We integrate machine vision, and we want a mobile inspection robot to take to customers' halls: a driving base with an equipment cabinet and a jointed arm that holds a camera. Each one is set up for one customer's site, often next to people at work.

1. We will build 20 a year. It is a premium product: dependable work matters more than the lowest cost.
2. The body may be at most 950 mm long and 680 mm wide, wheels included, and must turn round on the spot in a 1.1 m aisle.
3. Complete mass at most 200 kg, the limit of our lift.
4. It travels at 1.5 m/s on dry indoor floors and rolls over door sills 20 mm high.
5. A worktop 750 to 1,000 mm above the floor carries 30 kg of sample parts.
6. The arm carries 3 kg and reaches at least 450 mm from its shoulder axis to the tool face. It must look at a part from any direction and return to a taught view within 0.2 mm.
7. Our tools fit ISO 9409-1-50-4-M6 and take 24 V, a trigger and a ready signal through an eight-pin M8 plug.
8. The arm must also fit our calibration bench: four M6 screws and two 5 mm pins on a 110 mm circle.
9. It must detect people on every side. An emergency stop must halt both base and arm.
10. Four hours' work between charges. One person must be able to change the base's battery without lifting off the cabinet.
11. Our own fitters must be able to exchange any arm joint, from few kinds of spares, without returning the arm to a supplier.
12. We are a small machine builder with a metal shop. There is no budget for injection moulds or die-casting tools.

## Design

## What the floor and the arm ask for

The design mass is 160 kg, so with 30 kg on the worktop the base moves 190 kg. Accelerating at 0.5 m/s² takes 95 N and rolling at 2 % takes 37 N. On 200 mm wheels that is 132 × 0.1 / 2 = 6.6 N m each.

The arm's worst case is full stretch, level, with the wrist slanted. From shoulder axis to tool face it then measures 244 + 213 + √(85² + 82²) = 575 mm, so 3 kg gives 17 N m. The links, estimated at 6.6 kg acting 0.29 m out, add 19 N m. The shoulder must therefore hold about 36 N m.

## Choices that set the layout

| Question | Chosen | Alternative | Why it loses |
|---|---|---|---|
| Drive wheels | two, at mid-length | two, 300 mm off centre | the far corner sweeps a 1.5 m circle; the aisle is 1.1 m |
| Keeping them on the floor | each shares a rocking bogie with a front castor | six wheels on a rigid frame | front castors on a 20 mm sill lift the drive wheels 10 mm clear |
| Arm gears | strain wave, 100:1 | planetary | 3 arcmin of backlash is 0.5 mm at 575 mm; 0.2 mm is allowed |
| Joint sizes | three | elbow size at the shoulder too | it gives 27 N m where 36 are needed |
| Arm supply | its own battery in the cabinet | one battery for all | a long inspection could strand the base |

The arm stands on the centre line, 280 mm behind the middle, which leaves the front of the worktop free. Stretched sideways it tips with about 36 N m. The base resists with 160 × 9.81 × 0.162 = 254 N m, even with the castors trailing inwards.

## Staying on the floor over a sill

The bogie pivots 130 mm ahead of the drive wheel and 178 mm behind the castor's swivel, so the wheel carries 178/308 = 58 % of the bogie's load with the castor swung sideways, and 140/270 = 52 % when driving forwards. A 20 mm sill takes about 3.1° of lift and 5.5° of drop. The bogie meets the shelf at 3.5° and 5.8°.

The pivot pin is 20 mm thick. Wheel and castor together press up to 65 mm outside its lug, with the castor swung outwards. Even the full 1,864 N on one pin gives 1,864 × 65 / 785 = 154 MPa, under half of what S355 bears. That is static: the weld at the lug sits at the same section, and its fatigue must be worked out before release.

The gearmotors are rated 18 N m and peak at 45. At 1,150°/s the wheels run at 2.0 m/s.

## A chassis built round the battery

Two 4 mm webs, 108 mm apart, form a tunnel for the 103 mm wide battery. Webs, outriggers and pivot lugs slot into the pan, the shelves close them above, and all is welded. The battery weighs 14 kg and leaves at the rear: two screws free the tail cover, four plugs are pulled, and two more screws free the stop bar.

Between the lower and upper covers is a 40 mm gap. Two 275° scanners hang in it at opposite corners and together see all round.

## Six joints from three kits

Looking from any direction, with the picture the right way up, takes six axes. All joints share one layout: a hollow shaft, a frameless motor, a strain wave set, a crossed roller bearing, a brake and a driver board under a cap.

| Joints | Static need | Motor through gear | Rated / peak |
|---|---|---|---|
| J1, J2 | 36 N m at J2 | 0.65 × 100 × 0.65 = 42 | 40 / 56 |
| J3 | about 16 N m | 0.42 × 100 × 0.65 = 27 | 24 / 28 |
| J4 to J6 | about 5 N m | 0.15 × 100 × 0.55 = 8.2 | 7.8 / 12 |

Joints and links meet in 8 mm deep sockets held by radial M3 screws under a rubber band. At the shoulder's peak each of eight screws takes 56 / (8 × 0.041) = 171 N in torsion. At the upper tube the same torque bends the seam, and the outermost screw takes 4 × 56 / (8 × 0.082) = 341 N. A fitter takes off the bands, the screws and the cap, cuts the ties, unplugs the bus and exchanges the joint. The bus plugs are fitted after threading, so they must be taken off the wires and refitted.

When power fails, a pin drops between the spokes of a star on the rotor shaft. The star slips under shock, at an estimated 70 N m at the shoulder, which is about twice the static load.

## Wires that turn with the arm

The arm's bus runs through the hollow joints, inside tubes of 7.1 mm bore. Up to the elbow it has five pairs of power wires, so 12 A becomes 2.4 A in each. It is tied on both sides of J1 to J5, so that no twist reaches a plug. J6 turns endlessly through a slip ring.

A 50 mm opening links base and cabinet. The arm's cable passes a gland in the worktop.

## Making twenty a year

| Pieces | Material | Process and what it asks |
|---|---|---|
| Chassis and bogie plates | S235 | laser cut; in the chassis, tabs and relieved slots replace most of a welding jig |
| Tray, deck, cabinet floor, worktop | 5052 | laser cut, drilled |
| Cabinet frame | 6063 | sawn 40 mm tube and quarter-round extrusion; drilled and tapped after welding |
| Cabinet panels | 5052 | punched or laser cut; 2 mm gap all round for weld error |
| 20 base covers, 6 joint caps | PA12 | powder printed; 400 base covers a year in 12 shapes don't repay moulds |
| 6 housings, elbow bend | A356 | sand cast with one core, 2 mm left for machining |
| Foot, link tubes, tool flange | 6061 | turned, then drilled or milled |
| Output flanges; clamp discs; rotor shafts | 7075; 42CrMo4; C45 | turned; shaft journals ground |
| Camera adapter and rail; hood | 6061; 5052 | laser cut; hood bent |
| Driver, tool and power boards | FR4 | etched and placed |

Gearmotors, castors, scanners, batteries, computers, gear sets, motors and bearings are bought.

## Building and opening it

1. Weld the chassis, fit bogies and castors, then lower covers, tray and electronics. Wire them and close the deck.
2. Bolt on the cabinet frame, load its units and fit the worktop.
3. Build each joint on the bench, then join the arm outwards from the foot, threading the bus.
4. Fit camera and panels, and test every stop.

## Check against the brief

- **Size:** met. 2 × 436 = 872 mm long over the stop buttons, and 602 mm wide with the castors swung out.
- **Turning:** met with the arm folded in. The stop buttons sweep furthest, a circle of about 985 mm.
- **Mass:** 160 kg by estimate; to be weighed.
- **Speed:** met, 2.0 m/s with the arm stowed; with it out or unpowered, the base is held to 0.3 m/s.
- **Sill:** the travel suffices by only 0.3°, and the pan clears the sill by 8 mm. The climb is to be tested. It must be taken rolling: from standstill the drive wheels lack grip to push the castors up. After a halt at a sill the base must back off and take a new run-up; before release the test must show whether that works with the drive wheels or the rear castors at the sill, where the wheels already across leave less than 308 + 38 = 346 mm. If it doesn't, whichever fail to climb, drive wheels or castors, must be larger.
- **Worktop:** met, at 870 mm. With 300 N in the widest bay, 282 mm, a strip as wide as the span sees 13 MPa and sags 0.4 mm.
- **Arm load and reach:** reach met, up to 575 mm, and 539 mm with the tool pointing straight out. The load isn't shown yet: 3 kg centred 80 mm beyond the tool face raises the shoulder's need to about 38 of 40 N m, and the first wrist joint's to about 7 of 7.8, with links of estimated weight. They must be weighed and both sums redone; a joint that falls short needs a larger size.
- **Any direction:** missed. Six axes can aim the camera anywhere, but the underside of a part lying on the worktop stays hidden, and so does its far side in a level view: with the tool pointing straight back, its face is at most 244 + 213 − 82 = 375 mm out, and adapter, rail and light fill 8 + 200 + 22 = 230 mm of that. The elbow folds only 160° each way before the wrist meets the shoulder. Question to the buyer: may someone turn the part over, far side to the arm, for a second set of pictures, or must we work out a raised, open stand with mirrors under and behind it? The model has no such stand.
- **Return within 0.2 mm:** to be tested for parts on the worktop. For parts beside the robot the base's parking counts too, and the model has no dock or reference marks. Question to the buyer: does the 0.2 mm hold there as well, so that we must add one or the other?
- **Tool and bench interfaces:** met, with four M6 on 50 mm, an eight-pin M8 socket, and holes for four M6 screws and two 5 mm pins on 110 mm, though the bench needs a wire post of its own, because the one that keeps J1's twist off the foot's socket stands in the arm plate.
- **People and stops:** stops met, detection only in part. The scanners cover all sides at shin height, but their fields must still be worked out from the stopping distance and the arm's overhang. Each of the two stop buttons halts base and arm. One is on the rear panel and one at the same place on the front panel, because with both at the rear someone at the front would have to walk round.
- **Four hours:** to be tested. Down to 20 % charge, the cabinet's 1,200 Wh allow 240 W on average and the base's 1,632 Wh allow 326 W.
- **Battery change:** met, from the rear.
- **Joint exchange:** met, with three sizes of joint, though the bus plugs must be refitted each time. J6 also needs its own board and slip ring.
- **No moulds or die-casting tools:** met.

Three more weak spots stay open. The base's electronics are reached only by unbolting cabinet and deck; the buyer must say whether that will do. The brake pin may let the rotor turn up to 90° before it catches, which is 0.9° at the joint and 9 mm at the tool; the star needs more spokes. A full turn twists the bus by 360° over 112 mm in the shoulder, near what such fine wires bear, so its life must be tested; if it is short, the joints must turn less.

design.py (build123d, millimetres) builds the pieces and their assembly, and ends with product, the parts list, where each made piece names the folder of its shop programs. Its other words: bodies: what moves as one, the first standing still; joins: how the copies of a body hold; joints: a tree, each at 0 in the pose drawn; stops: copies that meet at the end of a range; couples: gears, screws, belts and cables; rolls: how it runs on the floor; order: each copy with the way it comes from, and how far; show: about six seconds of the product at work; along: threaded on before the wire is fixed; carries: the load of its use; yearly: how many are made in a year; spec: the ratings, loads, sizes and flows of such a product; drives: what moves each axis; tools: tool points with their payload; harnesses: wires and cables with their ends, holds and runs, cut to length. Part 1 of 5:

FILE: design.py
"""Mobile inspection manipulator: a differential-drive base, an equipment cabinet and a six-axis arm with a camera. The front is -y."""

import math
from collections import defaultdict
from dataclasses import dataclass
from functools import cache
from itertools import groupby
from typing import NamedTuple

from build123d import *


EDGE_BREAK = 0.3  # chamfer on the rims of panels and large plates, which are drawn square

# ---- Base: chassis and running gear
BASE_W, BASE_L, DECK_TOP, DECK_T = 580, 800, 300, 8
CLEARANCE, PLATE_T, SHELF_Z, SHELF_T = 28, 4, 165, 5
TUNNEL_X, WEB_Y, OUTRIGGER_Y, OUTRIGGER_X = 54, 330, 188, 150
TAB_L, TAB_H, TAB_PLAY, RELIEF_R, WEB_TABS = 30, 3.5, 0.2, 1, (-290, 0, 290)  # tabs and slots locate the plates for welding
TAIL_SCREW, TAIL_LUG_Y, TAIL_BOSS_D, TAIL_BOSS_T = (70, 100), 320, 14, 4
CASTOR_RIB_T, CASTOR_RIB_FROM, CROSS_RIB_Y, CROSS_RIB_Z = 6, 75, 316, 132  # two ribs carry each rear castor
POST_X, POST_D, POST_SPIGOT_D = 135, 25, 16
TRAY_Z, TRAY_T = 215, 4
WHEEL_D, WHEEL_W, HUB_D, TRACK, AXLE_D, KEY_W = 200, 38, 170, 402, 20, 6
BOGIE_X, BOGIE_T, PIVOT_Y, PIVOT_D, BOSS_L, BOGIE_TOP, BOGIE_TAIL = 166, 8, -130, 20, 30, 147, 50
BUSH_FLANGE, END_PLAY, SHELF_NOTCH = 3, 0.5, (150, -325)  # the front castor rises into the notch
MOTOR_PILOT, MOTOR_BOLTS = 70, 70
CASTOR_X, CASTOR_Y, CASTOR_D, CASTOR_W, CASTOR_H, TRAIL = 200, 308, 125, 32, 145, 38
CASTOR_PLATE, CASTOR_PLATE_T, CASTOR_BOLTS, CASTOR_BORE = (85, 100), 4, (60, 80), 50
CASTOR_HEADINGS = {(1, -1): 210, (-1, -1): 330, (1, 1): 315, (-1, 1): 20}
BATTERY, BULKHEAD_H, STRAP_Y, STRAP_T, STRAP_W, STRAP_BOLT_X = (103, 500, 168), 60, 130, 2, 30, 70
BATTERY_STOP, BATTERY_STOP_BOLT_X, BATTERY_PLAY = (90, 20, 12), 30, 0.5
FELT, FELT_GAP, FELT_AT, BATTERY_HANDLE = (90, 24, 3), TUNNEL_X - BATTERY[0] / 2, (185, 147), (120, 42, 12)  # felt pads grip the battery
STANDOFFS = [(200, 150), (110, 300)]  # in each quarter
MODULE_BOLTS = (440, 660)
RISER_AT, RISER_D = (0, -110), 50  # cable way from base to cabinet

# ---- Base: covers. Rows are z, half span, half face, and how far out the back, the shoulder and the face lie.
WALL, COVER_R, FENDER_Z, LEDGE_Z, UPPER_Z, BUMPER_Z, COVER_TOP = 3, 45, 127, 173, 213, 270, DECK_TOP - DECK_T - 1
FENDER_OUT, FENDER_FROM = (284, 392), (113, 207)
CORNER_OUT, CORNER_FROM, BUMPER_FROM = (283, 391), (123, 206), (135, 222)
CORE_OUT, CORE_FLATS, BUMPER_T = (226, 335), (140, 250), 10
BUMPER_LAND = 1.5  # the bumper's tapered ends stop at this thickness
SKIRT_ROWS = [(38, 196, 180, 262, 272, 280), (LEDGE_Z, 206, 188, 272, 282, 290)]
NOSE_ROWS = [(36, 90, 76, 362, 374, 384), (LEDGE_Z, 112, 92, 374, 390, 400)]
SIDE_ROWS = [(UPPER_Z, 205, 190, 279, 283, 292), (COVER_TOP, 205, 178, 279, 283, 292)]
END_ROWS = [(UPPER_Z, 122, 103, 387, 391, 402), (COVER_TOP, 122, 85, 387, 391, 402)]
RECESS_Z, RECESS_X, RECESS_Y, RECESS_SLOPE, CAMERA_WINDOW, BEZEL = 78, 44, 368, 60, (76, 14), (2.5, 1.2)
WINDOW_ALONG, FLANK_TURN = 14, 45
DEPTH_FIELD, DEPTH_TURN, DEPTH_LENS = (58, 87), 25, (10.5, 3)  # each camera sees from 4 degrees on its own side to 54 across; its lenses lie so far along and behind the flank
LAMP, LAMP_Z, LAMP_X, LAMP_Y = (52, 27), 238, 157, 260
SCANNER_AT, SCANNER_D, SCANNER_EARS = (230, -338), 72, [(-52, 20), (-20, 52)]
FENDER_SCREWS, CORNER_SCREWS = [(255, 235), (140, 354)], [(255, 222), (140, 360)]
SKIRT_SCREW, NOSE_SCREW, SIDE_SCREW, END_SCREW = (130, 260), (100, 361), (150, 262), (70, 368)
INSERT_D, INSERT_L, INSERT_BOSS, RIB_T = 5, 8, 10, 4
SIDE_BAR, END_BAR, BAR_H = (380, 240), (240, 346), 12  # length and distance out of the light bars
CONTROL_PLATE, CONTROL_Z, CONTROL_PITCH, CONTROL_SCREW, CONTROL_WINDOW_H = (124, 36, 68, 3), 258, 40, (45, 372), 44  # behind the rear cover
BUTTON_D, CABINET_SOCKET_D, PANEL_PLAY = 22, 30, 0.5  # neither battery's charger fits the other's socket
DIAGONAL = 45  # long covers lie corner to corner in the printer

# ---- Cabinet
CAB_W, CAB_L, CAB_R, WORKTOP_Z, WORKTOP_T, PANEL_T = 590, 810, 45, 870, 6, 2
FLOOR_T, RAIL, RAIL_WALL, CORNER_WALL, SLEEVE_D = 5, 40, 4, 3, 12
END_PANEL_SCREWS, SIDE_PANEL_SCREWS, PANEL_SCREW_UP = (-187, 187), (-305, 0, 305), 11
END_TOP_SCREWS, SIDE_TOP_SCREWS = (-150, 150), (-200, 200)
VENT_Z, VENT_PITCH, VENT_D, VENT_COUNT = 716, 7.5, 5, 21
FAN, FAN_T, FAN_BOLTS, EARTH_AT = 120, 25, 105, (200, -30)
STOP_AT, CHARGE_AT, SWITCH_AT, RESET_AT = (215, 780), (-115, 780), (105, 780), (158, 780)  # on the rear panel; the front panel has a stop button at the same place
ARM_Y, ARM_PLATE, ARM_BOLTS = 280, (180, 220, 12), (146, 186)
CROSSBEAM_YS, GLAND_AT, ARM_CABLE_D = (ARM_Y - ARM_BOLTS[1] / 2, -135), (-175, ARM_Y), 9
PLACARD, PLACARD_T, PLACARD_FOOT, PLACARD_BEND, PLACARD_LEAN = (212, 318), 3, 90, 6, 14
PLACARD_AT, PLACARD_TURN, CARD_BOX, CARD_BOX_AT, CARD_BOX_TURN = (87, -91), 10, (118, 66, 62), (-15, -295), 0

# ---- Arm
SHOULDER_HEIGHT, UPPER_ARM, ELBOW_OFFSET, FOREARM, FLANGE_REACH = 152, 244, 92.5, 213, 82
POSE = (14, -9, -50, 9, 8, 0)  # J1 to J6, from straight ahead and upright
ELBOW_FOLD = 160  # the joint itself turns 360 each way, but here the wrist comes up to the shoulder
FOOT_D, FOOT_PCD, FOOT_RIM, FOOT_CONE, FOOT_POCKET, FOOT_SOCKET_Z = 128, 110, 10, 56, 16, 70
UPPER_TUBE_D, FOREARM_TUBE_D, TUBE_WALL, FLARE = 66, 54, 2.5, 35
TUBE_RELIEF = 0.3  # a tube seats on its shoulder alone; its spigot ends this far from the socket's floor
BAND_W, BAND_T, CAP_WALL = 8.5, 1, 2
BAND_STRETCH, GASKET_T, GASKET_GAP = 1.05, 2, 1.4
SPIGOT_L, SOCKET_WALL, SEAM_SCREW_Z, CAST_WALL, CAST_STOCK, CORE_R = 8, 4, -4.5, 3.5, 2, 2
HOUSING_FACE, BEARING_Z, NUT_PITCH, NUT_TRAVEL = 3, 8, 0.75, 0.5  # the ring nut can go on by its travel; bearing and seat take 0.2 of it at most
NUT_RELIEF, HOUSING_RELIEF, THREAD_CHAMFER = 1.2, 1.5, 0.5  # both threads end in a groove
SHIM_T = 0.2  # on the output bearing's inner ring; picked in steps of 0.01 to give the joint's pinch with the ring as measured
SHAFT_D, SHAFT_BORE, BALL_OD, BALL_W, SUPPORT_PILOT = 15, 11, 24, 5, 32  # bearings 6802 2RS, whose contact seals close the motor against the gear
SHAFT_END_D, SHAFT_PITCH, SHAFT_FLATS, BALL_FLOAT = 14, 0.5, 14.1, 0.15
SPRING_D, SPRING_BORE, SPRING_T, SPRING_FREE, SPRING_FITTED = 27.7, 17.3, 0.4, 1, 0.6  # each gives about 80 N from 0.3 to 0.5 of squeeze
THRUST_D, THRUST_T, BRAKE_NUT_D, BRAKE_NUT_H, SPIGOT_GAP = 28, 0.8, 25, 3, 0.2
CODE_BORE, CODE_T, CODE_TRACK_R = 20, 0.3, 11  # the motor's optical code disc
TUBE_OD, TUBE_ID, TUBE_BALL_OD, TUBE_BALL_W, WIRE_SLOT, RATIO = 8, 7.1, 12, 3.5, 10, 100  # the tube's top runs in a bearing MR128
TUBE_SEAL_OD, TUBE_SEAL_W = 12, 3  # a lip seal in the rotor shaft's nose keeps the gear's grease from brake and code disc
STAR_R, STAR_T, PIN_R, PIN_ANGLE, PIN_STROKE, PIN_COLLAR_D, SOLENOID = 15.8, 1.5, 18, 120, 2.5, 7, 10
SOLENOID_NOSE, SOLENOID_PITCH, SOLENOID_NUT_H, SOLENOID_LEGS, LEG_HOLE = 8, 0.5, 1.5, (6.4, 1.25), 0.8  # its threaded nose is clamped in the board
SOLENOID_OHMS, PIN_SPRING_N = 480, 0.1  # a pulse of 48 V pulls the pin in against its spring; chopped to a quarter, it holds it
BOARD_DOWEL, BOARD_DOWEL_ANGLES = (2, 14), (47, 215)  # two dowels in the end plate centre the board and its encoder chips
ENCODER_D, ENCODER_W, ENCODER_LIP = 24, 3, 1.5
GUIDE_T, GUIDE_W, GUIDE_RISER, GUIDE_FOOT_D = 2, 3, 4.2, 7.4  # the bus is tied to a wire guide and a clip at the two sides of a joint
FOOT_SLEEVE_D, TIE_BAR, TIE_EYE = 5, 1.6, (1.4, 2.8)  # steel sleeves in their feet take the standoffs' preload
HEAVY_BUS_D, LIGHT_BUS_D = 3.6, 2.8  # the bus up to the elbow and beyond it
BUS_ANGLE, AXIS_PLUG_ANGLE, KEY_ANGLE = 37, 215, 255  # where wires and a hex key reach a driver board
END_PLATE_T, LOW_POST, HIGH_POST, BOARD_T = 3, 8, 10, 1.6
FLANGE_D, FLANGE_PCD, FLANGE_RECESS = 63, 50, 31.5  # ISO 9409-1-50-4-M6
TOOL_BOARD_Z, TOOL_BOARD_D, TOOL_BOARD_PCD, TOOL_LEDGE_R, TOOL_SOCKET_Z = -25, 50, 42, 17.5, -14
ADAPTER_T, RAIL_X, RAIL_W, RAIL_T, RAIL_L = 8, 32, 51, 8, 200
HOOD_L, HOOD_DEPTH, HOOD_T, LENS_X, RING_D, RING_H = 160, 50, 1.5, 60, 70, 22
CAMERA_SCREWS, HOOD_SCREWS, CAMERA_SOCKET, LIGHT_LEAD = (60, 140), (20, 135), 95, 75  # down the rail
SADDLE_ANGLE, LIGHT_HOLE = 50, 12
AERIAL_AT, AERIAL_D, AERIAL_L = 121, 8, 28  # the camera's stub aerial stands out through the rail's back


class Gear(NamedTuple):
    """A strain wave cup set with a hollow wave generator."""
    size: int
    od: float
    width: float
    pcd: float
    screws: int
    cup: float
    pitch_d: float
    boss: float
    bore: float
    boss_pcd: float
    boss_screws: int
    boss_thread: int
    grams: tuple


class Motor(NamedTuple):
    """A frameless motor; end is the height of an end winding."""
    od: float
    stack: float
    end: float
    gap_d: float
    bore: float
    slots: int
    torque: float
    amps: float
    grams: tuple


class Rollers(NamedTuple):
    """A crossed roller bearing."""
    bore: float
    od: float
    width: float
    grams: tuple


@dataclass(eq=False)
class Size:
    """One size of arm joint. Its origin is on the seam; z runs to the cap and x into the branch."""
    name: str
    d: float
    cross: float
    branch: float
    rim: float
    slope: float
    top: float
    blend: float
    seam_screws: int
    floor_t: float
    gear: Gear
    motor: Motor
    rollers: Rollers
    rated: float
    peak: float
    speed: float
    pinch: float
    springs: int
    axis_bundle: float
    branch_bundle: float

    def __post_init__(self):
        self.r = self.d / 2
        self.band_r, self.socket_r = self.r - BAND_T, self.r - SOCKET_WALL
        self.neck_r, self.nut_d = self.rollers.bore / 2 + 4, self.rollers.od + 3
        self.support_r = self.gear.od / 2 + 1
        self.post_pcd, self.plug_r = 2 * self.support_r - 6, self.support_r - 8.5
        self.clip_eye = self.post_pcd / 2, (self.branch_bundle - WIRE_SLOT) / 2 + 0.6
        self.guide_hub = self.axis_bundle / 2 + TIE_BAR + TIE_EYE[0] + GUIDE_W / 2
        self.bearing_top = BEARING_Z + self.rollers.width
        self.seat_top, self.cup_z = self.bearing_top - 2 - self.pinch, self.bearing_top + 2
        self.spline_z = self.cup_z + self.gear.cup
        self.web_z = self.spline_z + self.gear.width
        self.web_top, self.front_ball_z = self.web_z + 3, self.web_z + 1.5
        self.floor_z = self.web_top + self.floor_t
        self.stack_z = self.floor_z + 0.9 + self.motor.end
        self.stack_top = self.stack_z + self.motor.stack
        self.plate_z = self.stack_top + self.motor.end + 3.4
        self.plate_top, self.rear_ball_z = self.plate_z + END_PLATE_T, self.plate_z - 3
        self.star_z = self.plate_top + 0.5
        self.spring_z = self.star_z + STAR_T + THRUST_T
        self.journal_z, self.journal_top = self.front_ball_z + 0.2, self.spring_z + SPIGOT_GAP
        self.flats_z, self.shaft_top = self.spring_z - THRUST_T - 0.3, self.journal_top + BRAKE_NUT_H + CODE_T
        self.board_z = self.plate_top + LOW_POST
        self.board_top = self.board_z + BOARD_T
        self.tube_z, self.hub_top, self.tube_top = self.cup_z + 4.5, self.cup_z + 11.5, self.board_top + 1.9 + ENCODER_W
        self.mouth_z, self.cap_seat = self.tube_top + ENCODER_LIP, self.board_top + HIGH_POST + CAP_WALL


# Gears, motors and bearings
# Through gears of 65 % (55 % at the wrist's speed) the motors give 42, 27 and 8.2 N m. With 3, 2 and 1 springs the brakes slip at 70, 47 and 23 N m.
SHOULDER = Size("Shoulder", d=90, cross=60, branch=60, rim=97, slope=15, top=120, blend=4, seam_screws=8, floor_t=6.5, rated=40, peak=56, speed=180, pinch=0.05, springs=3, axis_bundle=HEAVY_BUS_D, branch_bundle=HEAVY_BUS_D,
                gear=Gear(20, 70, 7.5, 62, 12, 21.3, 50.8, 32, 16, 24, 8, 5, (108, 42, 98)), motor=Motor(60, 13, 4.5, 43, 33, 18, 0.65, 6.5, (96, 72, 66)), rollers=Rollers(50, 80, 13, (157, 113)))
ELBOW = Size("Elbow", d=76, cross=48, branch=50, rim=83, slope=11, top=112, blend=3.5, seam_screws=8, floor_t=3.5, rated=24, peak=28, speed=180, pinch=0.04, springs=2, axis_bundle=LIGHT_BUS_D, branch_bundle=HEAVY_BUS_D,
             gear=Gear(17, 60, 6.5, 54, 12, 21.4, 43.2, 27.2, 11, 19, 6, 5, (75, 30, 45)), motor=Motor(50, 14, 4, 35, 26, 18, 0.42, 4.4, (69, 44, 49)), rollers=Rollers(40, 65, 10, (93, 67)))
WRIST = Size("Wrist", d=64, cross=42, branch=43, rim=80, slope=8, top=105, blend=2.5, seam_screws=6, floor_t=3.5, rated=7.8, peak=12, speed=360, pinch=0.03, springs=1, axis_bundle=LIGHT_BUS_D, branch_bundle=LIGHT_BUS_D,
             gear=Gear(14, 50, 6, 44, 6, 18.5, 35.6, 23, 11, 17, 6, 4, (45, 18, 27)), motor=Motor(40, 12, 3.6, 25.5, 17, 12, 0.15, 3.5, (52, 31, 29)), rollers=Rollers(30, 55, 10, (71, 49)))

# The arm's bus, pin by pin: power on parallel contacts of 3 A each, and a twisted RS-485 pair (A, B)
HEAVY_BUS, LIGHT_BUS, TOOL_BUS = ("+48V GND " * pairs + "A B" for pairs in (5, 3, 1))
TOOL_LINES = "+24V GND TRIGGER READY"  # at the tool socket

# ---- Sizes that follow from those above
PAN_TOP, SHELF_TOP, TRAY_TOP, DECK_Z, AXLE_Z = CLEARANCE + PLATE_T, SHELF_Z + SHELF_T, TRAY_Z + TRAY_T, DECK_TOP - DECK_T, WHEEL_D / 2
WEB_OUT, BOSS_X, WHEEL_X = TUNNEL_X + PLATE_T, BOGIE_X + BOGIE_T / 2 - BOSS_L / 2, TRACK / 2 - WHEEL_W / 2
LUG_X = BOSS_X - BUSH_FLANGE - END_PLAY - BOGIE_T
PIN_END = BOSS_X + BOSS_L + BUSH_FLANGE + END_PLAY
BULKHEAD_Y, CONTROL_Y, BUTTON_HOLE = -BATTERY[1] / 2 - BATTERY_PLAY, END_ROWS[0][5] - WALL - 0.5, BUTTON_D + PANEL_PLAY
FLOOR_TOP, FRAME_TOP = DECK_TOP + FLOOR_T, WORKTOP_Z - WORKTOP_T
FRAME_X, FRAME_Y = CAB_W / 2 - PANEL_T - RAIL / 2, CAB_L / 2 - PANEL_T - RAIL / 2
PANEL_SCREW_ZS = (FLOOR_TOP + PANEL_SCREW_UP, FRAME_TOP - RAIL + PANEL_SCREW_UP)
BALL_SEAT_R = BALL_OD / 2 + 0.01  # H7: the front ring is bonded, the rear one floats
FOOT_H, FLANGE_L = SHOULDER_HEIGHT - SHOULDER.cross, FLANGE_REACH - WRIST.cross
UPPER_TUBE_L, FOREARM_TUBE_L = UPPER_ARM - SHOULDER.branch - ELBOW.branch, FOREARM - ELBOW.branch - WRIST.branch
BEND_DROP, TUBE_SPIGOT_L = ELBOW_OFFSET - ELBOW.cross, SPIGOT_L - TUBE_RELIEF
NUT_COLLAR, THREAD_END = HOUSING_FACE - NUT_TRAVEL, BEARING_Z - 0.2

PITCH = {2: 0.4, 3: 0.5, 4: 0.7, 5: 0.8, 6: 1, 8: 1.25}
FREE = {3: 3.4, 4: 4.5, 5: 5.5, 6: 6.6, 8: 9}
UP, DOWN = (0, 0, 1), (0, 0, -1)
ON, UNDER = (Align.CENTER, Align.CENTER, Align.MIN), (Align.CENTER, Align.CENTER, Align.MAX)
FLIP = Rot(180, 0, 0)


# ==== Features that many pieces share

class Bore(NamedTuple):
    """A drilled hole. With a pitch it is tapped to its depth; sink is the countersink's diameter."""
    at: tuple
    along: tuple
    d: float
    depth: float
    pitch: float = 0
    sink: float = 0
    reamed: bool = False

    @property
    def drill_d(self):
        return round(self.d - 0.2, 1) if self.reamed else round(self.d - self.pitch, 2)

    @property
    def drill_depth(self):
        return self.depth + 2 * self.pitch + 0.6 * self.reamed


def tapped(points, z, along, d, depth):
    return [Bore((x, y, z), along, d, depth, PITCH[d]) for x, y in points]


def tapped_through(points, top, d, thickness):
    return tapped(points, top, DOWN, d, thickness + 2 * PITCH[d])


def circle_of(pcd, count, start=0):
    return [(pcd / 2 * math.cos(a), pcd / 2 * math.sin(a)) for a in (math.radians(start + 360 * k / count) for k in range(count))]


def four(w, l, at=(0, 0)):
    return [(at[0] + sx * w / 2, at[1] + sy * l / 2) for sx in (1, -1) for sy in (1, -1)]


def quarters(*points):
    return [p for x, y in points for p in four(2 * x, 2 * y)]


def pair(x, y):
    return [(x, y), (-x, y)]


@cache
def hole_shape(hole):
    r, core = hole.d / 2, hole.drill_d / 2
    mouth = [(hole.sink / 2, 0), (r, hole.sink / 2 - r)] if hole.sink else [(r, 0)]
    step = [(r, hole.depth), (core, hole.depth)] if core < r else []
    return turned([(0, 0), *mouth, *step, (core, hole.drill_depth), (0, hole.drill_depth + 0.6 * core)])


def drill(holes):
    """Cuts the holes, with their points and countersinks, into the part being built."""
    for sizes, alike in groupby(holes, lambda h: h[2:]):
        shape = hole_shape(Bore((0, 0, 0), UP, *sizes))
        with Locations(*[Plane(h.at, z_dir=h.along) for h in alike]):
            add(shape, mode=Mode.SUBTRACT, clean=False)


def pierce(points, d):
    """Upright holes right through the part being built."""
    with Locations(*points):
        Cylinder(d / 2, 2000, mode=Mode.SUBTRACT)


def contour(points):
    """The corners (x, y, arc) of a closed outline. A third number on a point is a chamfer, or if negative a radius; arc is the radius by which a corner is reached, positive to the left."""
    out = []
    for before, point, after in zip(points[-1:] + points[:-1], points, points[1:] + points[:1]):
        if len(point) == 2:
            out.append((*point, 0))
            continue
        p = Vector(point[:2])
        a, b = (Vector(before[:2]) - p).normalized(), (Vector(after[:2]) - p).normalized()
        radius = max(-point[2], 0)
        leg = radius / math.tan(math.radians(a.get_angle(b)) / 2) if radius else point[2]
        out += [((p + a * leg).X, (p + a * leg).Y, 0), ((p + b * leg).X, (p + b * leg).Y, math.copysign(radius, b.cross(a).Z))]
    return out


def outline(points, plane=Plane.XY):
    corners = contour(points)
    with BuildSketch(plane) as sketch:
        with BuildLine():
            for a, b in zip(corners[-1:] + corners[:-1], corners):
                if b[2]:
                    RadiusArc(a[:2], b[:2], -b[2])
                else:
                    Line(a[:2], b[:2])
        make_face()
    return sketch.sketch


def turned(profile, holes=()):
    """A profile of (r, z) revolved about z, then drilled."""
    with BuildPart() as part:
        revolve(outline(profile, Plane.XZ), Axis.Z)
        drill(holes)
    return part.part


@cache
def make_ring(bore, od, width):
    with BuildPart() as ring:
        Cylinder(od / 2, width, align=ON)
        Hole(bore / 2)
    return ring.part


def plate(points, thickness, rounds=(), windows=(), holes=(), slots=()):
    """A flat blank on z = 0, with round cut-outs (points, d), windows (points, w, l), drilled holes, and relieved slots for tabs (points, w, l)."""
    with BuildPart() as part:
        extrude(outline(points), thickness, dir=UP)
        for centres, d in rounds:
            pierce(centres, d)
        for centres, w, l in windows:
            with BuildSketch():
                with Locations(*centres):
                    RectangleRounded(w, l, min(w, l, 40) / 4)
            extrude(amount=thickness, mode=Mode.SUBTRACT)
        for centres, w, l in slots:
            with BuildSketch():
                with Locations(*centres):
                    Rectangle(w + TAB_PLAY, l + TAB_PLAY)
                    with GridLocations(w, l, 2, 2):
                        Circle(RELIEF_R)
            extrude(amount=thickness, mode=Mode.SUBTRACT)
        drill(holes)
    return part.part


def tab(x, y, way):
    """The corners of a tab in an anticlockwise outline; way is -1 on a lower edge and 1 on an upper one."""
    half, tip = way * TAB_L / 2, y + way * TAB_H
    return [(x + half, y), (x + half, tip, 0.8), (x - half, tip, 0.8), (x - half, y)]


def oblong(w, l, r):
    return [(w / 2, -l / 2, -r), (w / 2, l / 2, -r), (-w / 2, l / 2, -r), (-w / 2, -l / 2, -r)]


# ==== Standard parts

SCREW_HEADS = {"ISO4762": {3: (5.5, 3), 4: (7, 4), 5: (8.5, 5), 6: (10, 6), 8: (13, 8)},
               "ISO7380": {3: (5.7, 1.65), 4: (7.6, 2.2), 5: (9.5, 2.75), 8: (14, 4.4)},
               "ISO10642": {3: (6.72, 0), 4: (8.96, 0), 8: (17.92, 0)},
               "TAPPING": {2.9: (5.5, 2.4)}}


@cache
def make_screw(standard, d, length):
    head_d, high = SCREW_HEADS[standard][d]
    r, head = d / 2, head_d / 2
    heads = {"ISO4762": [(r, 0), (head, 0), (head, high, 0.1 * d)], "ISO10642": [(r, r - head), (head, 0)]}
    dome = [(r, 0), (head, 0), (head, 0.15 * high), (0.8 * head, 0.6 * high), (0.45 * head, high)]
    with BuildPart() as screw:
        revolve(outline([(0, -length), (r, -length), *heads.get(standard, dome), (0, high)], Plane.XZ), Axis.Z)
        with BuildSketch(Plane.XY.offset(high)):
            RegularPolygon((0.4 if standard == "ISO4762" else 0.31) * d, 6, major_radius=False)
        extrude(amount=-0.4 * d, mode=Mode.SUBTRACT)
    return screw.part


@cache
def make_dowel(d, length):
    return turned([(0, 0), (d / 2, 0, 0.1 * d), (d / 2, length, 0.1 * d), (0, length)])


@cache
def make_nut(d, flats, high, collar=0):
    with BuildPart() as nut:
        with BuildSketch():
            RegularPolygon(flats / 2, 6, major_radius=False)
        extrude(amount=high)
        Cylinder(0.45 * flats, high + collar, align=ON)
        Hole(d / 2)
    return nut.part


@cache
def make_set_screw(d, length):
    return turned([(0, -length), (d / 2, -length, 0.12 * d), (d / 2, 0), (0, 0)])


@cache
def make_insert():
    return turned([(2, -INSERT_L), (INSERT_D / 2, -INSERT_L), (INSERT_D / 2, 0), (2, 0)])


@cache
def make_standoff(d, flats, length, stud):
    with BuildPart() as standoff:
        with BuildSketch():
            RegularPolygon(flats / 2, 6, major_radius=False)
        extrude(amount=length)
        Cylinder(d / 2, stud, align=UNDER)
        with Locations((0, 0, length)):
            Cylinder(d / 2, 2 * d, align=UNDER, mode=Mode.SUBTRACT)
    return standoff.part


@cache
def make_panel_socket(thread, nose, wall):
    """A round socket that screws into a wall, which lies under z = 0."""
    with BuildPart() as socket:
        with BuildSketch():
            RegularPolygon(thread / 2 + 1, 6, major_radius=False, rotation=30)
        extrude(amount=3)
        Cylinder(nose / 2, nose, align=ON)
        Cylinder(thread / 2, wall, align=UNDER)
    return socket.part


# ==== Arm joints: many pieces are drawn in their joint's frame, the others from their own z = 0

def branch_seat(s):
    """Where the spigot of the next part sits in a housing's branch."""
    return Plane((s.branch, 0, s.cross), x_dir=UP, z_dir=(1, 0, 0)).location


BEND_SEAT = Plane((ELBOW.branch, 0, -BEND_DROP), x_dir=DOWN, z_dir=(1, 0, 0)).location


def seam_places(s, radius, seat=Location()):
    """The radial screws of a seam, z pointing outward."""
    return [seat * Rot(0, 0, 360 * (k + 0.5) / s.seam_screws) * Pos(radius, 0, SEAM_SCREW_Z) * Rot(0, 90, 0) for k in range(s.seam_screws)]


def bore_at(place, *sizes, **more):
    return Bore(tuple(place.position), tuple(-Plane(place).z_dir), *sizes, **more)


def socket_bore(s):
    return turned([(0, -SPIGOT_L), (s.socket_r, -SPIGOT_L), (s.socket_r, -0.4), (s.socket_r + 0.4, 0), (0, 0)])


def socket_holes(s, seat=Location()):
    return [bore_at(p, FREE[3], SOCKET_WALL, sink=7.2) for p in seam_places(s, s.band_r, seat)]


def spigot_holes(s, seat=Location()):
    return [bore_at(p, 3, 6, PITCH[3]) for p in seam_places(s, s.socket_r, seat)]


def spline_bolts(s):
    return circle_of(s.gear.pcd, s.gear.screws, 180 / s.gear.screws)


def cup_bolts(s):
    return circle_of(s.gear.boss_pcd, s.gear.boss_screws)


def posts(s):
    return circle_of(s.post_pcd, 3, 60)


def board_dowels(s):
    return [circle_of(s.post_pcd, 1, angle)[0] for angle in BOARD_DOWEL_ANGLES]


PIN_AT = circle_of(2 * PIN_R, 1, PIN_ANGLE)[0]
SOLENOID_SEAT = Pos(*PIN_AT) * Rot(0, 0, PIN_ANGLE)


def rim_plane(s):
    """The slanted joint between housing and cap; it rises toward the branch."""
    return Plane(Pos(0, 0, s.rim) * Rot(0, -s.slope, 0))


@cache
def housing_skin(s, extra=0):
    """Barrel and branch with their blend, longer by extra at the output and at the branch."""
    with BuildPart() as skin:
        with Locations((0, 0, HOUSING_FACE - extra)):
            Cylinder(s.r, s.top + extra, align=ON, rotation=(0, 0, 180))
        with Locations(branch_seat(s) * Pos(0, 0, extra)):
            Cylinder(s.band_r, s.branch + extra, align=UNDER)
        fillet([e for e in skin.edges() if e.geom_type not in (GeomType.CIRCLE, GeomType.LINE)], s.blend)
    return skin.part


@cache
def housing_room(s):
    """The cored motor room and the cable way through the branch."""
    shelf = s.web_top + CAST_STOCK
    with BuildPart() as room:
        with Locations(branch_seat(s)):
            Cylinder(s.socket_r - CAST_STOCK, s.branch, align=UNDER)
        add(turned([(0, 0), (s.band_r, 0), (s.band_r, shelf, -CORE_R), (0, shelf)]), rotation=(0, 0, 180), mode=Mode.SUBTRACT)
        fillet([e for e in room.edges() if e.geom_type not in (GeomType.CIRCLE, GeomType.LINE)], CORE_R)
        add(turned([(0, shelf), (s.r - CAST_WALL, shelf, 0.2 - CORE_R), (s.r - CAST_WALL, s.top), (0, s.top)]), rotation=(0, 0, 180))
    return room.part


def housing_bore(s, threaded=True):
    """Thread of the ring nut with its relief, seats of output bearing and circular spline, and the motor's pilot."""
    major, minor, end, seat = s.nut_d / 2, s.nut_d / 2 - 0.54 * NUT_PITCH, s.web_top + 2 * CAST_STOCK, THREAD_END + HOUSING_RELIEF
    relief = minor + THREAD_CHAMFER
    mouth = ([(major, HOUSING_FACE + relief - major), (major, THREAD_END), (relief, THREAD_END), (relief, seat)] if threaded else [(minor, HOUSING_FACE + THREAD_CHAMFER), (minor, seat)])
    return [(0, HOUSING_FACE), (relief, HOUSING_FACE), *mouth, (s.rollers.od / 2, seat, 0.4), (s.rollers.od / 2, s.bearing_top), (s.gear.od / 2, s.bearing_top, 0.5),
            (s.gear.od / 2, s.web_z), (s.gear.pitch_d / 2 + 0.5, s.web_z), (s.gear.pitch_d / 2 + 0.5, s.web_z + 0.5), (SUPPORT_PILOT / 2, s.web_z + 0.5), (SUPPORT_PILOT / 2, end), (0, end)]


def housing_holes(s):
    return socket_holes(s, branch_seat(s)) + [Bore((x, y, s.web_top), DOWN, FREE[3], s.web_top - s.web_z) for x, y in spline_bolts(s)]


@cache
def make_housing(s):
    with BuildPart() as housing:
        add(housing_skin(s))
        split(bisect_by=rim_plane(s), keep=Keep.BOTTOM)
        add(housing_room(s), mode=Mode.SUBTRACT)
        revolve(outline(housing_bore(s), Plane.XZ), Axis.Z, mode=Mode.SUBTRACT)
        with Locations((0, 0, s.web_top)):
            Cylinder(s.support_r + 0.5, CAST_STOCK + 1, align=ON, mode=Mode.SUBTRACT)  # seat of the stator support
        with Locations(branch_seat(s)):
            add(socket_bore(s), mode=Mode.SUBTRACT)
        drill(housing_holes(s))
    return housing.part


@cache
def make_cap(s):
    crown, edge = s.r / 25, s.r / 5

    def dome(inset):
        return outline([(0, s.cross), (s.r - inset, s.cross), (s.r - inset, s.top - crown - inset, inset - edge), (s.r / 2, s.top - inset, -4 * s.r), (0, s.top - inset)], Plane.XZ)

    with BuildPart() as cap:
        revolve(dome(0), Axis.Z)
        revolve(dome(CAP_WALL), Axis.Z, mode=Mode.SUBTRACT)
        split(bisect_by=rim_plane(s).offset(GASKET_GAP), keep=Keep.TOP)
        with Locations(*[(x, y, s.cap_seat - CAP_WALL) for x, y in posts(s)]):
            Cylinder(4.6, s.top - s.cap_seat + CAP_WALL, align=ON)
        revolve(dome(0), Axis.Z, mode=Mode.INTERSECT)
        with Locations(*[(x, y, s.top) for x, y in posts(s)]):
            CounterBoreHole(FREE[3] / 2, 3.2, s.top - s.cap_seat, s.top - s.board_top)
    return cap.part


@cache
def make_cap_gasket(s):
    """Foam, which the cap squeezes by 30 % onto the slanted rim."""
    stretch = s.d / math.cos(math.radians(s.slope)) - s.d
    with BuildPart() as gasket:
        with BuildSketch():
            SlotCenterToCenter(stretch, s.d - 0.6)
            SlotCenterToCenter(stretch, s.d - 2 * CAST_WALL, mode=Mode.SUBTRACT)
        extrude(amount=GASKET_T)
    return gasket.part


def make_band(s):
    """As it lies stretched over its seam."""
    return make_ring(2 * s.band_r, s.d, BAND_W)


def nut_profile(s, threaded=True):
    """Its face bears on the split outer ring, with five turns engaged."""
    seal, major, start = s.neck_r + 5, s.nut_d / 2, NUT_COLLAR + NUT_RELIEF
    neck = [(major - THREAD_CHAMFER, NUT_COLLAR), (major - THREAD_CHAMFER, start), (major, start)] if threaded else [(major, NUT_COLLAR)]
    return [(seal, 0.5, 0.3), (s.r, 0.5, 0.3), (s.r, NUT_COLLAR, 0.3), *neck, (major, BEARING_Z, THREAD_CHAMFER), (seal - 1.5, BEARING_Z), (seal - 1.5, 5), (seal, 5)]


def nut_holes(s):
    """For a pin spanner that passes round the output flange; the next socket covers them."""
    return [Bore((x, y, 0.5), UP, 2, NUT_COLLAR - 0.4) for x, y in circle_of(s.d - SOCKET_WALL - 0.4, 2)]


@cache
def make_ring_nut(s):
    return turned(nut_profile(s), nut_holes(s))


def output_profile(s):
    spigot, seat, heads = s.socket_r - 0.02, s.rollers.bore / 2 + 0.005, s.cup_z - 9  # the seat is k5
    well = (s.gear.boss_pcd + SCREW_HEADS["ISO4762"][s.gear.boss_thread][0]) / 2 + 0.55
    return [(spigot - 5, -SPIGOT_L), (spigot, -SPIGOT_L, 0.5), (spigot, 0, 0.3), (s.neck_r, 0), (s.neck_r, BEARING_Z, 0.8), (seat, BEARING_Z), (seat, s.seat_top, 0.5),
            (s.gear.bore / 2, s.seat_top, 0.3), (s.gear.bore / 2, heads), (well, heads), (well, 3), (s.neck_r - 3, -3), (spigot - 5, -3)]


def output_holes(s):
    return [Bore((x, y, s.seat_top), DOWN, FREE[s.gear.boss_thread], 5) for x, y in cup_bolts(s)]


@cache
def make_output_flange(s):
    return turned(output_profile(s), output_holes(s) + spigot_holes(s))


def disc_profile(s):
    pilot, z, lip = s.rollers.bore / 2 - 0.02, s.bearing_top, s.cup_z - 0.5
    return [(s.gear.bore / 2, z - 2), (pilot, z - 2, 0.3), (pilot, z + SHIM_T), (s.neck_r, z + SHIM_T), (s.neck_r, lip), (s.gear.boss / 2, lip), (s.gear.boss / 2, s.cup_z), (s.gear.bore / 2, s.cup_z, 0.3)]


def make_bearing_shim(s):
    return make_ring(s.rollers.bore + 0.1, 2 * s.neck_r, SHIM_T)


def disc_holes(s):
    return [Bore((x, y, s.cup_z), DOWN, FREE[s.gear.boss_thread], 4) for x, y in cup_bolts(s)]


@cache
def make_clamp_disc(s):
    return turned(disc_profile(s), disc_holes(s))


def hub_profile(s):
    pilot, rim, z = s.gear.bore / 2 - 0.01, s.gear.boss_pcd / 2 + s.gear.boss_thread, s.cup_z
    return [(TUBE_ID / 2, z - 8, -1.5), (pilot, z - 8, 0.3), (pilot, z + 3), (rim, z + 3, 0.3), (rim, s.hub_top, 0.3), (TUBE_OD / 2 + 0.025, s.hub_top, 0.3),
            (TUBE_OD / 2 + 0.025, s.tube_z), (TUBE_ID / 2, s.tube_z)]


def hub_holes(s):
    return tapped_through(cup_bolts(s), s.hub_top, s.gear.boss_thread, s.hub_top - s.cup_z - 3)


@cache
def make_cup_hub(s):
    return turned(hub_profile(s), hub_holes(s))


TUBE_GROUND_D = TUBE_OD - 0.02


def cable_tube_skin(s):
    """Ground for seal and bearing, with a lead-in for the seal's lip."""
    return [(TUBE_GROUND_D / 2 - 0.2, 0), (TUBE_GROUND_D / 2, 1), (TUBE_GROUND_D / 2, s.tube_top - s.tube_z)]


@cache
def make_cable_tube(s):
    return turned([(TUBE_ID / 2, 0), *cable_tube_skin(s), (TUBE_ID / 2, s.tube_top - s.tube_z)])


def guide_arms(s):
    """Each arm of a wire guide runs from the hub, behind the tie, to a standoff."""
    return [(Vector(circle_of(2 * s.guide_hub, 1, PIN_ANGLE)[0]), Vector(post)) for post in posts(s)[:2]]


@cache
def make_wire_guide(s):
    """It stands on the board under two standoffs. A cable tie clamps the bus to its bar, on the axis, so that no twist reaches the plug."""
    high, face = HIGH_POST - GUIDE_T, s.axis_bundle / 2
    with BuildPart() as guide:
        for hub, foot in guide_arms(s):
            way = foot - hub
            outer, inner = way.length - GUIDE_RISER, way.length - GUIDE_RISER - GUIDE_T
            arm = [(way.length, 0), (way.length, GUIDE_T), (outer, GUIDE_T), (outer, HIGH_POST, -2), (0, HIGH_POST), (0, high), (inner, high, -1), (inner, 0)]
            extrude(outline(arm, Plane(hub, way, (way.Y, -way.X, 0))), GUIDE_W / 2, both=True)
            with Locations(foot):
                Cylinder(GUIDE_FOOT_D / 2, GUIDE_T, align=ON)
        with Locations(Rot(0, 0, PIN_ANGLE) * Pos(face, 0, high + GUIDE_T / 2) * Rot(0, 90, 0)):
            Box(TIE_EYE[1] + 1.8, GUIDE_W, s.guide_hub + GUIDE_W / 2 - face, align=ON)
            with Locations((0, 0, TIE_BAR)):
                Box(TIE_EYE[1], 2 * GUIDE_W, TIE_EYE[0], align=ON, mode=Mode.SUBTRACT)
        pierce(posts(s)[:2], FOOT_SLEEVE_D + 0.1)
    return guide.part


@cache
def make_wire_clip(s):
    """It lies on the board's rim under the third standoff. A cable tie clamps the bus to its bar, over the wire slot."""
    post, bar = posts(s)[2], (s.clip_eye[0], s.clip_eye[1] - s.branch_bundle / 2)
    with BuildPart() as clip:
        with BuildSketch():
            Circle(s.support_r + 1)
            Circle(s.support_r + 1 - GUIDE_W, mode=Mode.SUBTRACT)
            Polygon((0, 0), Vector(post) * 2, Vector(bar) * 2, align=None, mode=Mode.INTERSECT)
            with Locations(post):
                Circle(GUIDE_FOOT_D / 2)
                Circle(FOOT_SLEEVE_D / 2 + 0.05, mode=Mode.SUBTRACT)
            with Locations(bar):
                Rectangle(GUIDE_W, GUIDE_W, align=(Align.CENTER, Align.MAX))
        extrude(amount=GUIDE_T)
        neck = GUIDE_T + TIE_EYE[1]
        hook = [(0, 0), (0, neck + 1), (-TIE_BAR - 0.8, neck + 1), (-TIE_BAR - 0.8, neck), (-TIE_BAR, neck), (-TIE_BAR, 0)]
        extrude(outline(hook, Plane(bar, (0, 1, 0), (1, 0, 0))), GUIDE_W / 2, both=True)
    return clip.part


def support_profile(s):
    pilot, bore, lip = SUPPORT_PILOT / 2 - 0.01, s.motor.od / 2 + 0.025, BALL_OD / 2 - 1.5
    return [(lip, s.web_z + 0.5), (pilot, s.web_z + 0.5, 0.4), (pilot, s.web_top), (s.support_r, s.web_top, 0.3), (s.support_r, s.plate_z, 0.3), (bore, s.plate_z, 0.3), (bore, s.stack_z),
            (bore - 0.9, s.stack_z), (bore - 0.9, s.floor_z), (BALL_SEAT_R, s.floor_z, 0.3), (BALL_SEAT_R, s.front_ball_z), (lip, s.front_ball_z)]


def support_holes(s):
    return tapped(posts(s), s.plate_z, DOWN, 3, 6) + tapped(spline_bolts(s), s.web_top, UP, 3, s.spline_z + 17 - s.web_top)


def wire_slot(s):
    """The notch toward the branch, by which the wires reach the board."""
    inner, outer, half = s.motor.od / 2 - 2, s.support_r + 6, WIRE_SLOT / 2
    return [(outer, -half), (outer, half), (inner, half, -3.5), (inner, -half, -3.5)]


@cache
def make_stator_support(s):
    with BuildPart() as support:
        revolve(outline(support_profile(s), Plane.XZ), Axis.Z)
        extrude(outline(wire_slot(s), Plane.XY.offset(s.stack_top)), s.plate_z - s.stack_top, dir=UP, mode=Mode.SUBTRACT)
        drill(support_holes(s))
    return support.part


def end_plate_profile(s):
    register, lip, z = s.motor.od / 2, BALL_OD / 2 - 1.5, s.plate_z
    return [(BALL_SEAT_R, s.rear_ball_z, 0.3), (BALL_OD / 2 + 1.8, s.rear_ball_z), (BALL_OD / 2 + 1.8, z - 1.5), (register, z - 1.5, 0.3), (register, z), (s.support_r, z),
            (s.support_r, s.plate_top, 0.3), (lip, s.plate_top), (lip, s.rear_ball_z + BALL_W + BALL_FLOAT), (BALL_SEAT_R, s.rear_ball_z + BALL_W + BALL_FLOAT)]


def end_plate_holes(s):
    return ([Bore((x, y, s.plate_top), DOWN, FREE[3], END_PLATE_T) for x, y in posts(s)] + [Bore((*PIN_AT, s.plate_top), DOWN, 2.7, END_PLATE_T + 1.5)]
            + [Bore((x, y, s.plate_top), DOWN, BOARD_DOWEL[0] - 0.02, END_PLATE_T + 0.5, reamed=True) for x, y in board_dowels(s)])


@cache
def make_end_plate(s):
    with BuildPart() as end_plate:
        revolve(outline(end_plate_profile(s), Plane.XZ), Axis.Z)
        extrude(outline(wire_slot(s), Plane.XY.offset(s.rear_ball_z)), s.plate_top - s.rear_ball_z, dir=UP, mode=Mode.SUBTRACT)
        drill(end_plate_holes(s))
    return end_plate.part


def shaft_profile(s, stock=0):
    """Seats of seal and wave generator, k5 journals, rotor seat, the brake nut's shoulder and thread, and the tube bearing's seat. stock: left on the journals for grinding."""
    journal, seat, collar = SHAFT_D / 2 + 0.003 + stock, s.motor.bore / 2 - 0.015, s.motor.bore / 2 + 1.5
    abutment, front, end, ball = min(seat, 8.9), s.front_ball_z + BALL_W, SHAFT_END_D / 2, TUBE_BALL_OD / 2 + 0.01
    step = [(abutment, s.stack_z - 2), (seat, s.stack_z - 2, 0.4)] if seat > abutment else []
    return [(TUBE_SEAL_OD / 2, s.spline_z, 0.3), (end - 0.015, s.spline_z, 0.4), (end - 0.015, s.journal_z), (journal, s.journal_z + 0.5 + stock), (journal, front), (abutment, front), *step,
            (seat, s.stack_top + 2), (collar, s.stack_top + 2), (collar, s.stack_top + 3.2), (abutment, s.stack_top + 3.2), (abutment, s.rear_ball_z), (journal, s.rear_ball_z),
            (journal, s.journal_top, 0.15 + stock), (end, s.journal_top), (end, s.shaft_top, 0.3), (ball, s.shaft_top, 0.2), (ball, s.shaft_top - TUBE_BALL_W), (SHAFT_BORE / 2, s.shaft_top - TUBE_BALL_W),
            (SHAFT_BORE / 2, s.spline_z + TUBE_SEAL_W), (TUBE_SEAL_OD / 2, s.spline_z + TUBE_SEAL_W)]


@cache
def make_rotor_shaft(s):
    with BuildPart() as shaft:
        revolve(outline(shaft_profile(s), Plane.XZ), Axis.Z)
        with Locations((0, 0, s.flats_z)):
            with PolarLocations(SHAFT_FLATS / 2, 2):
                Box(2, SHAFT_D, BRAKE_NUT_H, align=(Align.MIN, Align.CENTER, Align.MIN), mode=Mode.SUBTRACT)  # they drive the thrust washer
    return shaft.part


@cache
def make_brake_star():
    with BuildPart() as star:
        with BuildSketch() as blank:
            Circle(THRUST_D / 2 - 0.1)
            Rectangle(2 * STAR_R, 4)
            Rectangle(4, 2 * STAR_R)
            fillet(blank.vertices(), 0.6)
            Circle(SHAFT_D / 2 + 0.15, mode=Mode.SUBTRACT)
        extrude(amount=STAR_T)
    return star.part


@cache
def make_thrust_washer():
    """It turns with the shaft, so that the slipping star works neither on the springs nor on the nut."""
    with BuildPart() as washer:
        with BuildSketch(mode=Mode.PRIVATE) as hole:
            Circle(SHAFT_D / 2 + 0.15)
            Rectangle(SHAFT_FLATS + 0.2, THRUST_D, mode=Mode.INTERSECT)
        Cylinder(THRUST_D / 2, THRUST_T, align=ON)
        extrude(hole.sketch, THRUST_T, mode=Mode.SUBTRACT)
    return washer.part


def brake_nut_profile(s, bore=SHAFT_END_D):
    """It is tightened on the shaft's shoulder; its spigot centres the springs and sets their squeeze."""
    spigot, r, boss, pilot = SPRING_BORE / 2 - 0.1, BRAKE_NUT_D / 2, CODE_BORE / 2 - 0.015, SHAFT_END_D / 2 + 0.01
    face, top = SPRING_FITTED + (s.springs - 1) * SPRING_T - SPIGOT_GAP, BRAKE_NUT_H + CODE_T
    return [(pilot, 0), (spigot, 0), (spigot, face), (r, face, 0.3), (r, BRAKE_NUT_H), (boss, BRAKE_NUT_H), (boss, top), (bore / 2, top), (bore / 2, 2 * SHAFT_PITCH), (pilot, 2 * SHAFT_PITCH)]


def brake_nut_holes():
    """For a pin spanner."""
    return [Bore((x, y, BRAKE_NUT_H + CODE_T), DOWN, 1.5, 1) for x, y in circle_of((CODE_BORE + SHAFT_END_D) / 2, 4)]


@cache
def make_brake_nut(s):
    return turned(brake_nut_profile(s), brake_nut_holes())


def solenoid_legs():
    """Plated holes for the solenoid's two pins."""
    return [bore_at(SOLENOID_SEAT * Pos(x, y, BOARD_T), LEG_HOLE, BOARD_T) for x, y in fore_and_aft(SOLENOID_LEGS)]


@cache
def make_driver_board(s):
    with BuildPart() as board:
        Cylinder(s.support_r + 1, BOARD_T, align=ON)
        extrude(outline(wire_slot(s)), BOARD_T, dir=UP, mode=Mode.SUBTRACT)
        pierce([(0, 0)], TUBE_OD + 2)
        pierce(posts(s), 3.2)
        pierce(board_dowels(s), BOARD_DOWEL[0] + 0.05)
        pierce([PIN_AT], SOLENOID_NOSE + 0.1)
        drill(solenoid_legs())
    return board.part


# Bought parts of a joint

def raceway(s):
    return (s.rollers.bore + s.rollers.od) / 4 - 0.25, BEARING_Z + s.rollers.width / 2, 0.27 * s.rollers.width


@cache
def make_outer_race(s):
    r, z, h = raceway(s)
    return turned([(r + 0.25, BEARING_Z), (s.rollers.od / 2, BEARING_Z, 0.5), (s.rollers.od / 2, s.bearing_top, 0.5), (r + 0.25, s.bearing_top), (r + 0.25, z + h - 0.2), (r + 0.05 + h, z), (r + 0.25, z - h + 0.2)])


@cache
def make_inner_race(s):
    """The row of crossed rollers is the ridge on this ring."""
    r, z, h = raceway(s)
    return turned([(s.rollers.bore / 2, BEARING_Z, 0.5), (r - 0.25, BEARING_Z), (r - 0.25, z - h - 0.25), (r + h, z), (r - 0.25, z + h + 0.25), (r - 0.25, s.bearing_top), (s.rollers.bore / 2, s.bearing_top, 0.5)])


@cache
def make_circular_spline(s):
    teeth = s.gear.pitch_d / 2 + 0.05
    return turned([(teeth, s.spline_z), (s.gear.od / 2, s.spline_z, 0.5), (s.gear.od / 2, s.web_z, 0.5), (teeth, s.web_z)], [Bore((x, y, s.web_z), DOWN, 3.5, s.gear.width) for x, y in spline_bolts(s)])


@cache
def make_flexspline(s):
    r, boss, z = s.gear.pitch_d / 2 - 0.1, s.gear.boss / 2, s.cup_z
    return turned([(s.gear.bore / 2, z), (boss, z), (boss, z + 0.4), (r, z + 0.4, 1.5), (r, s.web_z), (r - 0.6, s.web_z), (r - 0.6, z + 1, 1.2), (boss, z + 1), (boss, z + 3), (s.gear.bore / 2, z + 3, 0.4)],
                  [Bore((x, y, z + 3), DOWN, FREE[s.gear.boss_thread], 3) for x, y in cup_bolts(s)])

@cache
def make_wave_generator(s):
    r, top = s.gear.pitch_d / 2 - 0.8, s.web_z - 0.3
    return turned([(SHAFT_END_D / 2, s.spline_z), (r, s.spline_z), (r, top), (r - 1.2, top), (r - 1.2, top - 2), (r - 3.4, top - 2), (r - 3.4, top), (8.9, top), (8.9, s.front_ball_z), (SHAFT_END_D / 2, s.front_ball_z)])


@cache
def make_stator(s):
    return turned([(s.motor.gap_d / 2, s.stack_z), (s.motor.od / 2, s.stack_z, 0.25), (s.motor.od / 2, s.stack_top), (s.motor.gap_d / 2, s.stack_top)])


@cache
def make_winding(s):
    """The end turns at one end of the stack."""
    outer, inner = s.motor.od / 2 - 1.9, s.motor.gap_d / 2 + 1.3
    with BuildPart() as winding:
        Cylinder(outer, s.motor.end, align=ON)
        Hole(inner)
        with Locations((0, 0, s.motor.end)):
            with PolarLocations((outer + inner) / 2, s.motor.slots, 180 / s.motor.slots):
                Box(outer - inner + 2, 0.8, 1.5 * s.motor.end, mode=Mode.SUBTRACT)
    return winding.part


@cache
def make_rotor(s):
    outer = s.motor.gap_d / 2 - 0.5
    return turned([(s.motor.bore / 2, s.stack_z - 2), (outer, s.stack_z - 2), (outer, s.stack_top + 2), (s.motor.bore / 2, s.stack_top + 2, 0.4)])


@cache
def make_shaft_seal(s):
    r = s.neck_r
    return turned([(r + 0.5, 0), (r + 5, 0), (r + 5, 4), (r + 3.5, 4), (r + 3.5, 1.2), (r + 1.5, 1.2), (r + 1.2, 3.6), (r, 3.6), (r, 2.6)])


@cache
def make_ball_outer_ring():
    return turned([(9.05, 0), (BALL_OD / 2, 0, 0.3), (BALL_OD / 2, BALL_W, 0.3), (9.05, BALL_W)])


@cache
def make_ball_inner_ring():
    return turned([(SHAFT_D / 2, 0, 0.3), (8.95, 0), (8.95, BALL_W), (SHAFT_D / 2, BALL_W, 0.3)])


@cache
def make_disc_spring():
    """At its free height; the brake nut presses it down."""
    inner, outer = SPRING_BORE / 2, SPRING_D / 2
    return turned([(inner, SPRING_FREE - SPRING_T), (outer, 0), (outer, SPRING_T), (inner, SPRING_FREE)])


def encoder_ring_holes():
    return [Bore((ENCODER_D / 2, 0, ENCODER_W / 2), (-1, 0, 0), 2, (ENCODER_D - TUBE_OD) / 2 + 0.2, PITCH[2])]


@cache
def make_output_encoder_ring():
    """Its lip seats on the tube's end and rounds the mouth for the wires."""
    bore, lip, top = TUBE_OD / 2 + 0.005, TUBE_OD / 2 + 1.5, ENCODER_W + ENCODER_LIP
    return turned([(bore, 0, 0.3), (ENCODER_D / 2, 0), (ENCODER_D / 2, ENCODER_W), (lip, ENCODER_W), (lip, top), (TUBE_ID / 2, top, -1), (TUBE_ID / 2, ENCODER_W), (bore, ENCODER_W)], encoder_ring_holes())


@cache
def make_solenoid():
    """From the board's top. Its threaded nose guides the pin; the coil ends on two pins in a block at its side."""
    r, top, nose, tip = SOLENOID / 2, SOLENOID, SOLENOID_NOSE / 2, -BOARD_T - SOLENOID_NUT_H
    with BuildPart() as solenoid:
        revolve(outline([(1.35, tip), (nose, tip, 0.3), (nose, 0), (r, 0), (r, top, 0.5), (1.35, top), (1.35, top - 1), (2.6, top - 1), (2.6, 1), (1.35, 1)], Plane.XZ), Axis.Z)
        with Locations((SOLENOID_LEGS[0] - 1, 0, 1)):
            Box(3.6, 2 * SOLENOID_LEGS[1] + 2, 2.5, align=ON)
        with Locations(*[(x, y, 1) for x, y in fore_and_aft(SOLENOID_LEGS)]):
            Cylinder(0.3, BOARD_T + 2, align=UNDER)
    return solenoid.part


@cache
def make_solenoid_nut():
    """A round nut with two flats."""
    with BuildPart() as nut:
        add(make_ring(SOLENOID_NOSE, SOLENOID + 0.4, SOLENOID_NUT_H))
        Box(SOLENOID - 0.5, 2 * SOLENOID, SOLENOID_NUT_H, align=ON, mode=Mode.INTERSECT)
    return nut.part


@cache
def make_tube_seal():
    """Its lip faces the gear, which lies under z = 0."""
    r, outer, w = TUBE_GROUND_D / 2, TUBE_SEAL_OD / 2, TUBE_SEAL_W
    return turned([(r, 0.3), (r + 0.6, 0.3), (r + 0.8, w - 1), (outer - 0.7, w - 1), (outer - 0.7, 0), (outer, 0), (outer, w, 0.3), (r + 0.5, w), (r, 1)])


@cache
def make_brake_pin():
    """Drawn pulled in, from the board's top. Without current the solenoid's spring drops the collar between the star's spokes; a pull on the knob frees them."""
    plate_top = -BOARD_T - LOW_POST
    collar, armature, knob, r = plate_top + 3, 1 + PIN_STROKE, SOLENOID + PIN_STROKE + 1, PIN_COLLAR_D / 2
    return turned([(0, plate_top - 2), (1.25, plate_top - 2, 0.3), (1.25, collar), (r, collar), (r, collar + 2), (1.25, collar + 2), (1.25, armature), (2.5, armature), (2.5, SOLENOID - 1),
                   (1.25, SOLENOID - 1), (1.25, knob), (3, knob), (3, knob + 1.2, 0.4), (0, knob + 1.2)])


SLIP_RING_FOOT = 14.5


@cache
def make_slip_ring_rotor():
    """A capsule in the mouth of J6's cable tube, which is at z = 0."""
    r, flange = TUBE_ID / 2 - 0.03, TUBE_OD / 2 + 1.5
    return turned([(0, -14), (r, -14, 0.4), (r, 0), (flange, 0), (flange, 0.6), (2.05, 0.6), (2.05, -6), (2.55, -6), (2.55, -10), (0, -10)])


@cache
def make_slip_ring_stator():
    """The spindle, with a torque tab that is soldered to a pad of the board."""
    drop = WRIST.mouth_z - WRIST.board_top
    with BuildPart() as stator:
        revolve(outline([(0, -9.95), (2.5, -9.95), (2.5, -6.05), (2, -6.05), (2, 1.6), (0, 1.6)], Plane.XZ), Axis.Z)
        tab = [(0, 1), (SLIP_RING_FOOT - 1, 1), (SLIP_RING_FOOT - 1, -drop), (SLIP_RING_FOOT + 1.5, -drop), (SLIP_RING_FOOT + 1.5, 0.6 - drop), (SLIP_RING_FOOT - 0.4, 0.6 - drop), (SLIP_RING_FOOT - 0.4, 1.6), (0, 1.6)]
        extrude(outline(tab, Plane.XZ), 1.5, both=True)
    return stator.part


# ==== Arm links

def foot_profile():
    s, band = SHOULDER, FOOT_H - BAND_W
    return [(s.r - 1, 0), (FOOT_D / 2, 0, 0.5), (FOOT_D / 2, FOOT_RIM, -6), (s.r, FOOT_CONE, -30), (s.r, band), (s.band_r, band), (s.band_r, FOOT_H), (s.socket_r, FOOT_H, 0.4),
            (s.socket_r, FOOT_H - SPIGOT_L), (s.socket_r - 2, FOOT_H - SPIGOT_L), (s.socket_r - 2, FOOT_CONE), (s.r - 1, FOOT_CONE - 14)]


FOOT_BOLTS, FOOT_PINS = circle_of(FOOT_PCD, 4, 45), circle_of(FOOT_PCD, 2, 90)
FOOT_PIN_D, FOOT_PIN_DEPTH, FOOT_SLOT_L, FOOT_SLOT_W = 5, 7, 7.5, 5.03  # one dowel places the foot in a reamed hole, the other clocks it in a radial slot
TIE_POST, TIE_POST_H = (0, 4 + HEAVY_BUS_D / 2), 45  # a standoff in the arm plate, to which the bus is tied on J1's axis
FOOT_SOCKET = Pos(-SHOULDER.r, 0, FOOT_SOCKET_Z) * Rot(0, -90, 0)


def foot_holes():
    return [Bore((x, y, 0), UP, FREE[6], FOOT_RIM) for x, y in FOOT_BOLTS] + [Bore((*FOOT_PINS[0], 0), UP, FOOT_PIN_D, FOOT_PIN_DEPTH, reamed=True)]


def foot_side_holes():
    return socket_holes(SHOULDER, Pos(0, 0, FOOT_H)) + [bore_at(FOOT_SOCKET, 16, 10, 1.5)]


@cache
def make_foot():
    with BuildPart() as foot:
        revolve(outline(foot_profile(), Plane.XZ), Axis.Z)
        with BuildSketch(Plane.XY.offset(FOOT_RIM)):
            with PolarLocations(FOOT_PCD / 2 + 10, 4, 45):
                SlotCenterToCenter(20, FOOT_POCKET)
        extrude(amount=FOOT_CONE, mode=Mode.SUBTRACT)
        with BuildSketch():
            with Locations(FOOT_PINS[1]):
                SlotOverall(FOOT_SLOT_L, FOOT_SLOT_W, rotation=90)
        extrude(amount=FOOT_PIN_DEPTH, mode=Mode.SUBTRACT)
        drill(foot_holes() + foot_side_holes())
    return foot.part


def tube_profile(d, length, first, second):
    """A link tube, flared at each end to a spigot for the sockets of those two joint sizes."""
    def end(s):
        run, spigot = (s.band_r - d / 2) / math.tan(math.radians(FLARE)), s.socket_r - 0.02
        return [(spigot, -TUBE_SPIGOT_L, 0.5), (spigot, 0), (s.band_r, 0), (s.band_r, 5, -4), (d / 2, 5 + run, -6)]

    def bore(s):
        inner, mouth = d / 2 - TUBE_WALL, s.socket_r - 5
        return [(mouth, -TUBE_SPIGOT_L), (mouth, 9), (inner, 9 + (mouth - inner) / math.tan(math.radians(FLARE)))] if mouth > inner else [(inner, -TUBE_SPIGOT_L)]

    def far(points):
        return [(r, length - z, *rest) for r, z, *rest in points]

    return end(first) + far(end(second)[::-1]) + far(bore(second)) + bore(first)[::-1]


def tube_holes(d, length, first, second):
    return spigot_holes(first) + spigot_holes(second, Pos(0, 0, length) * FLIP)
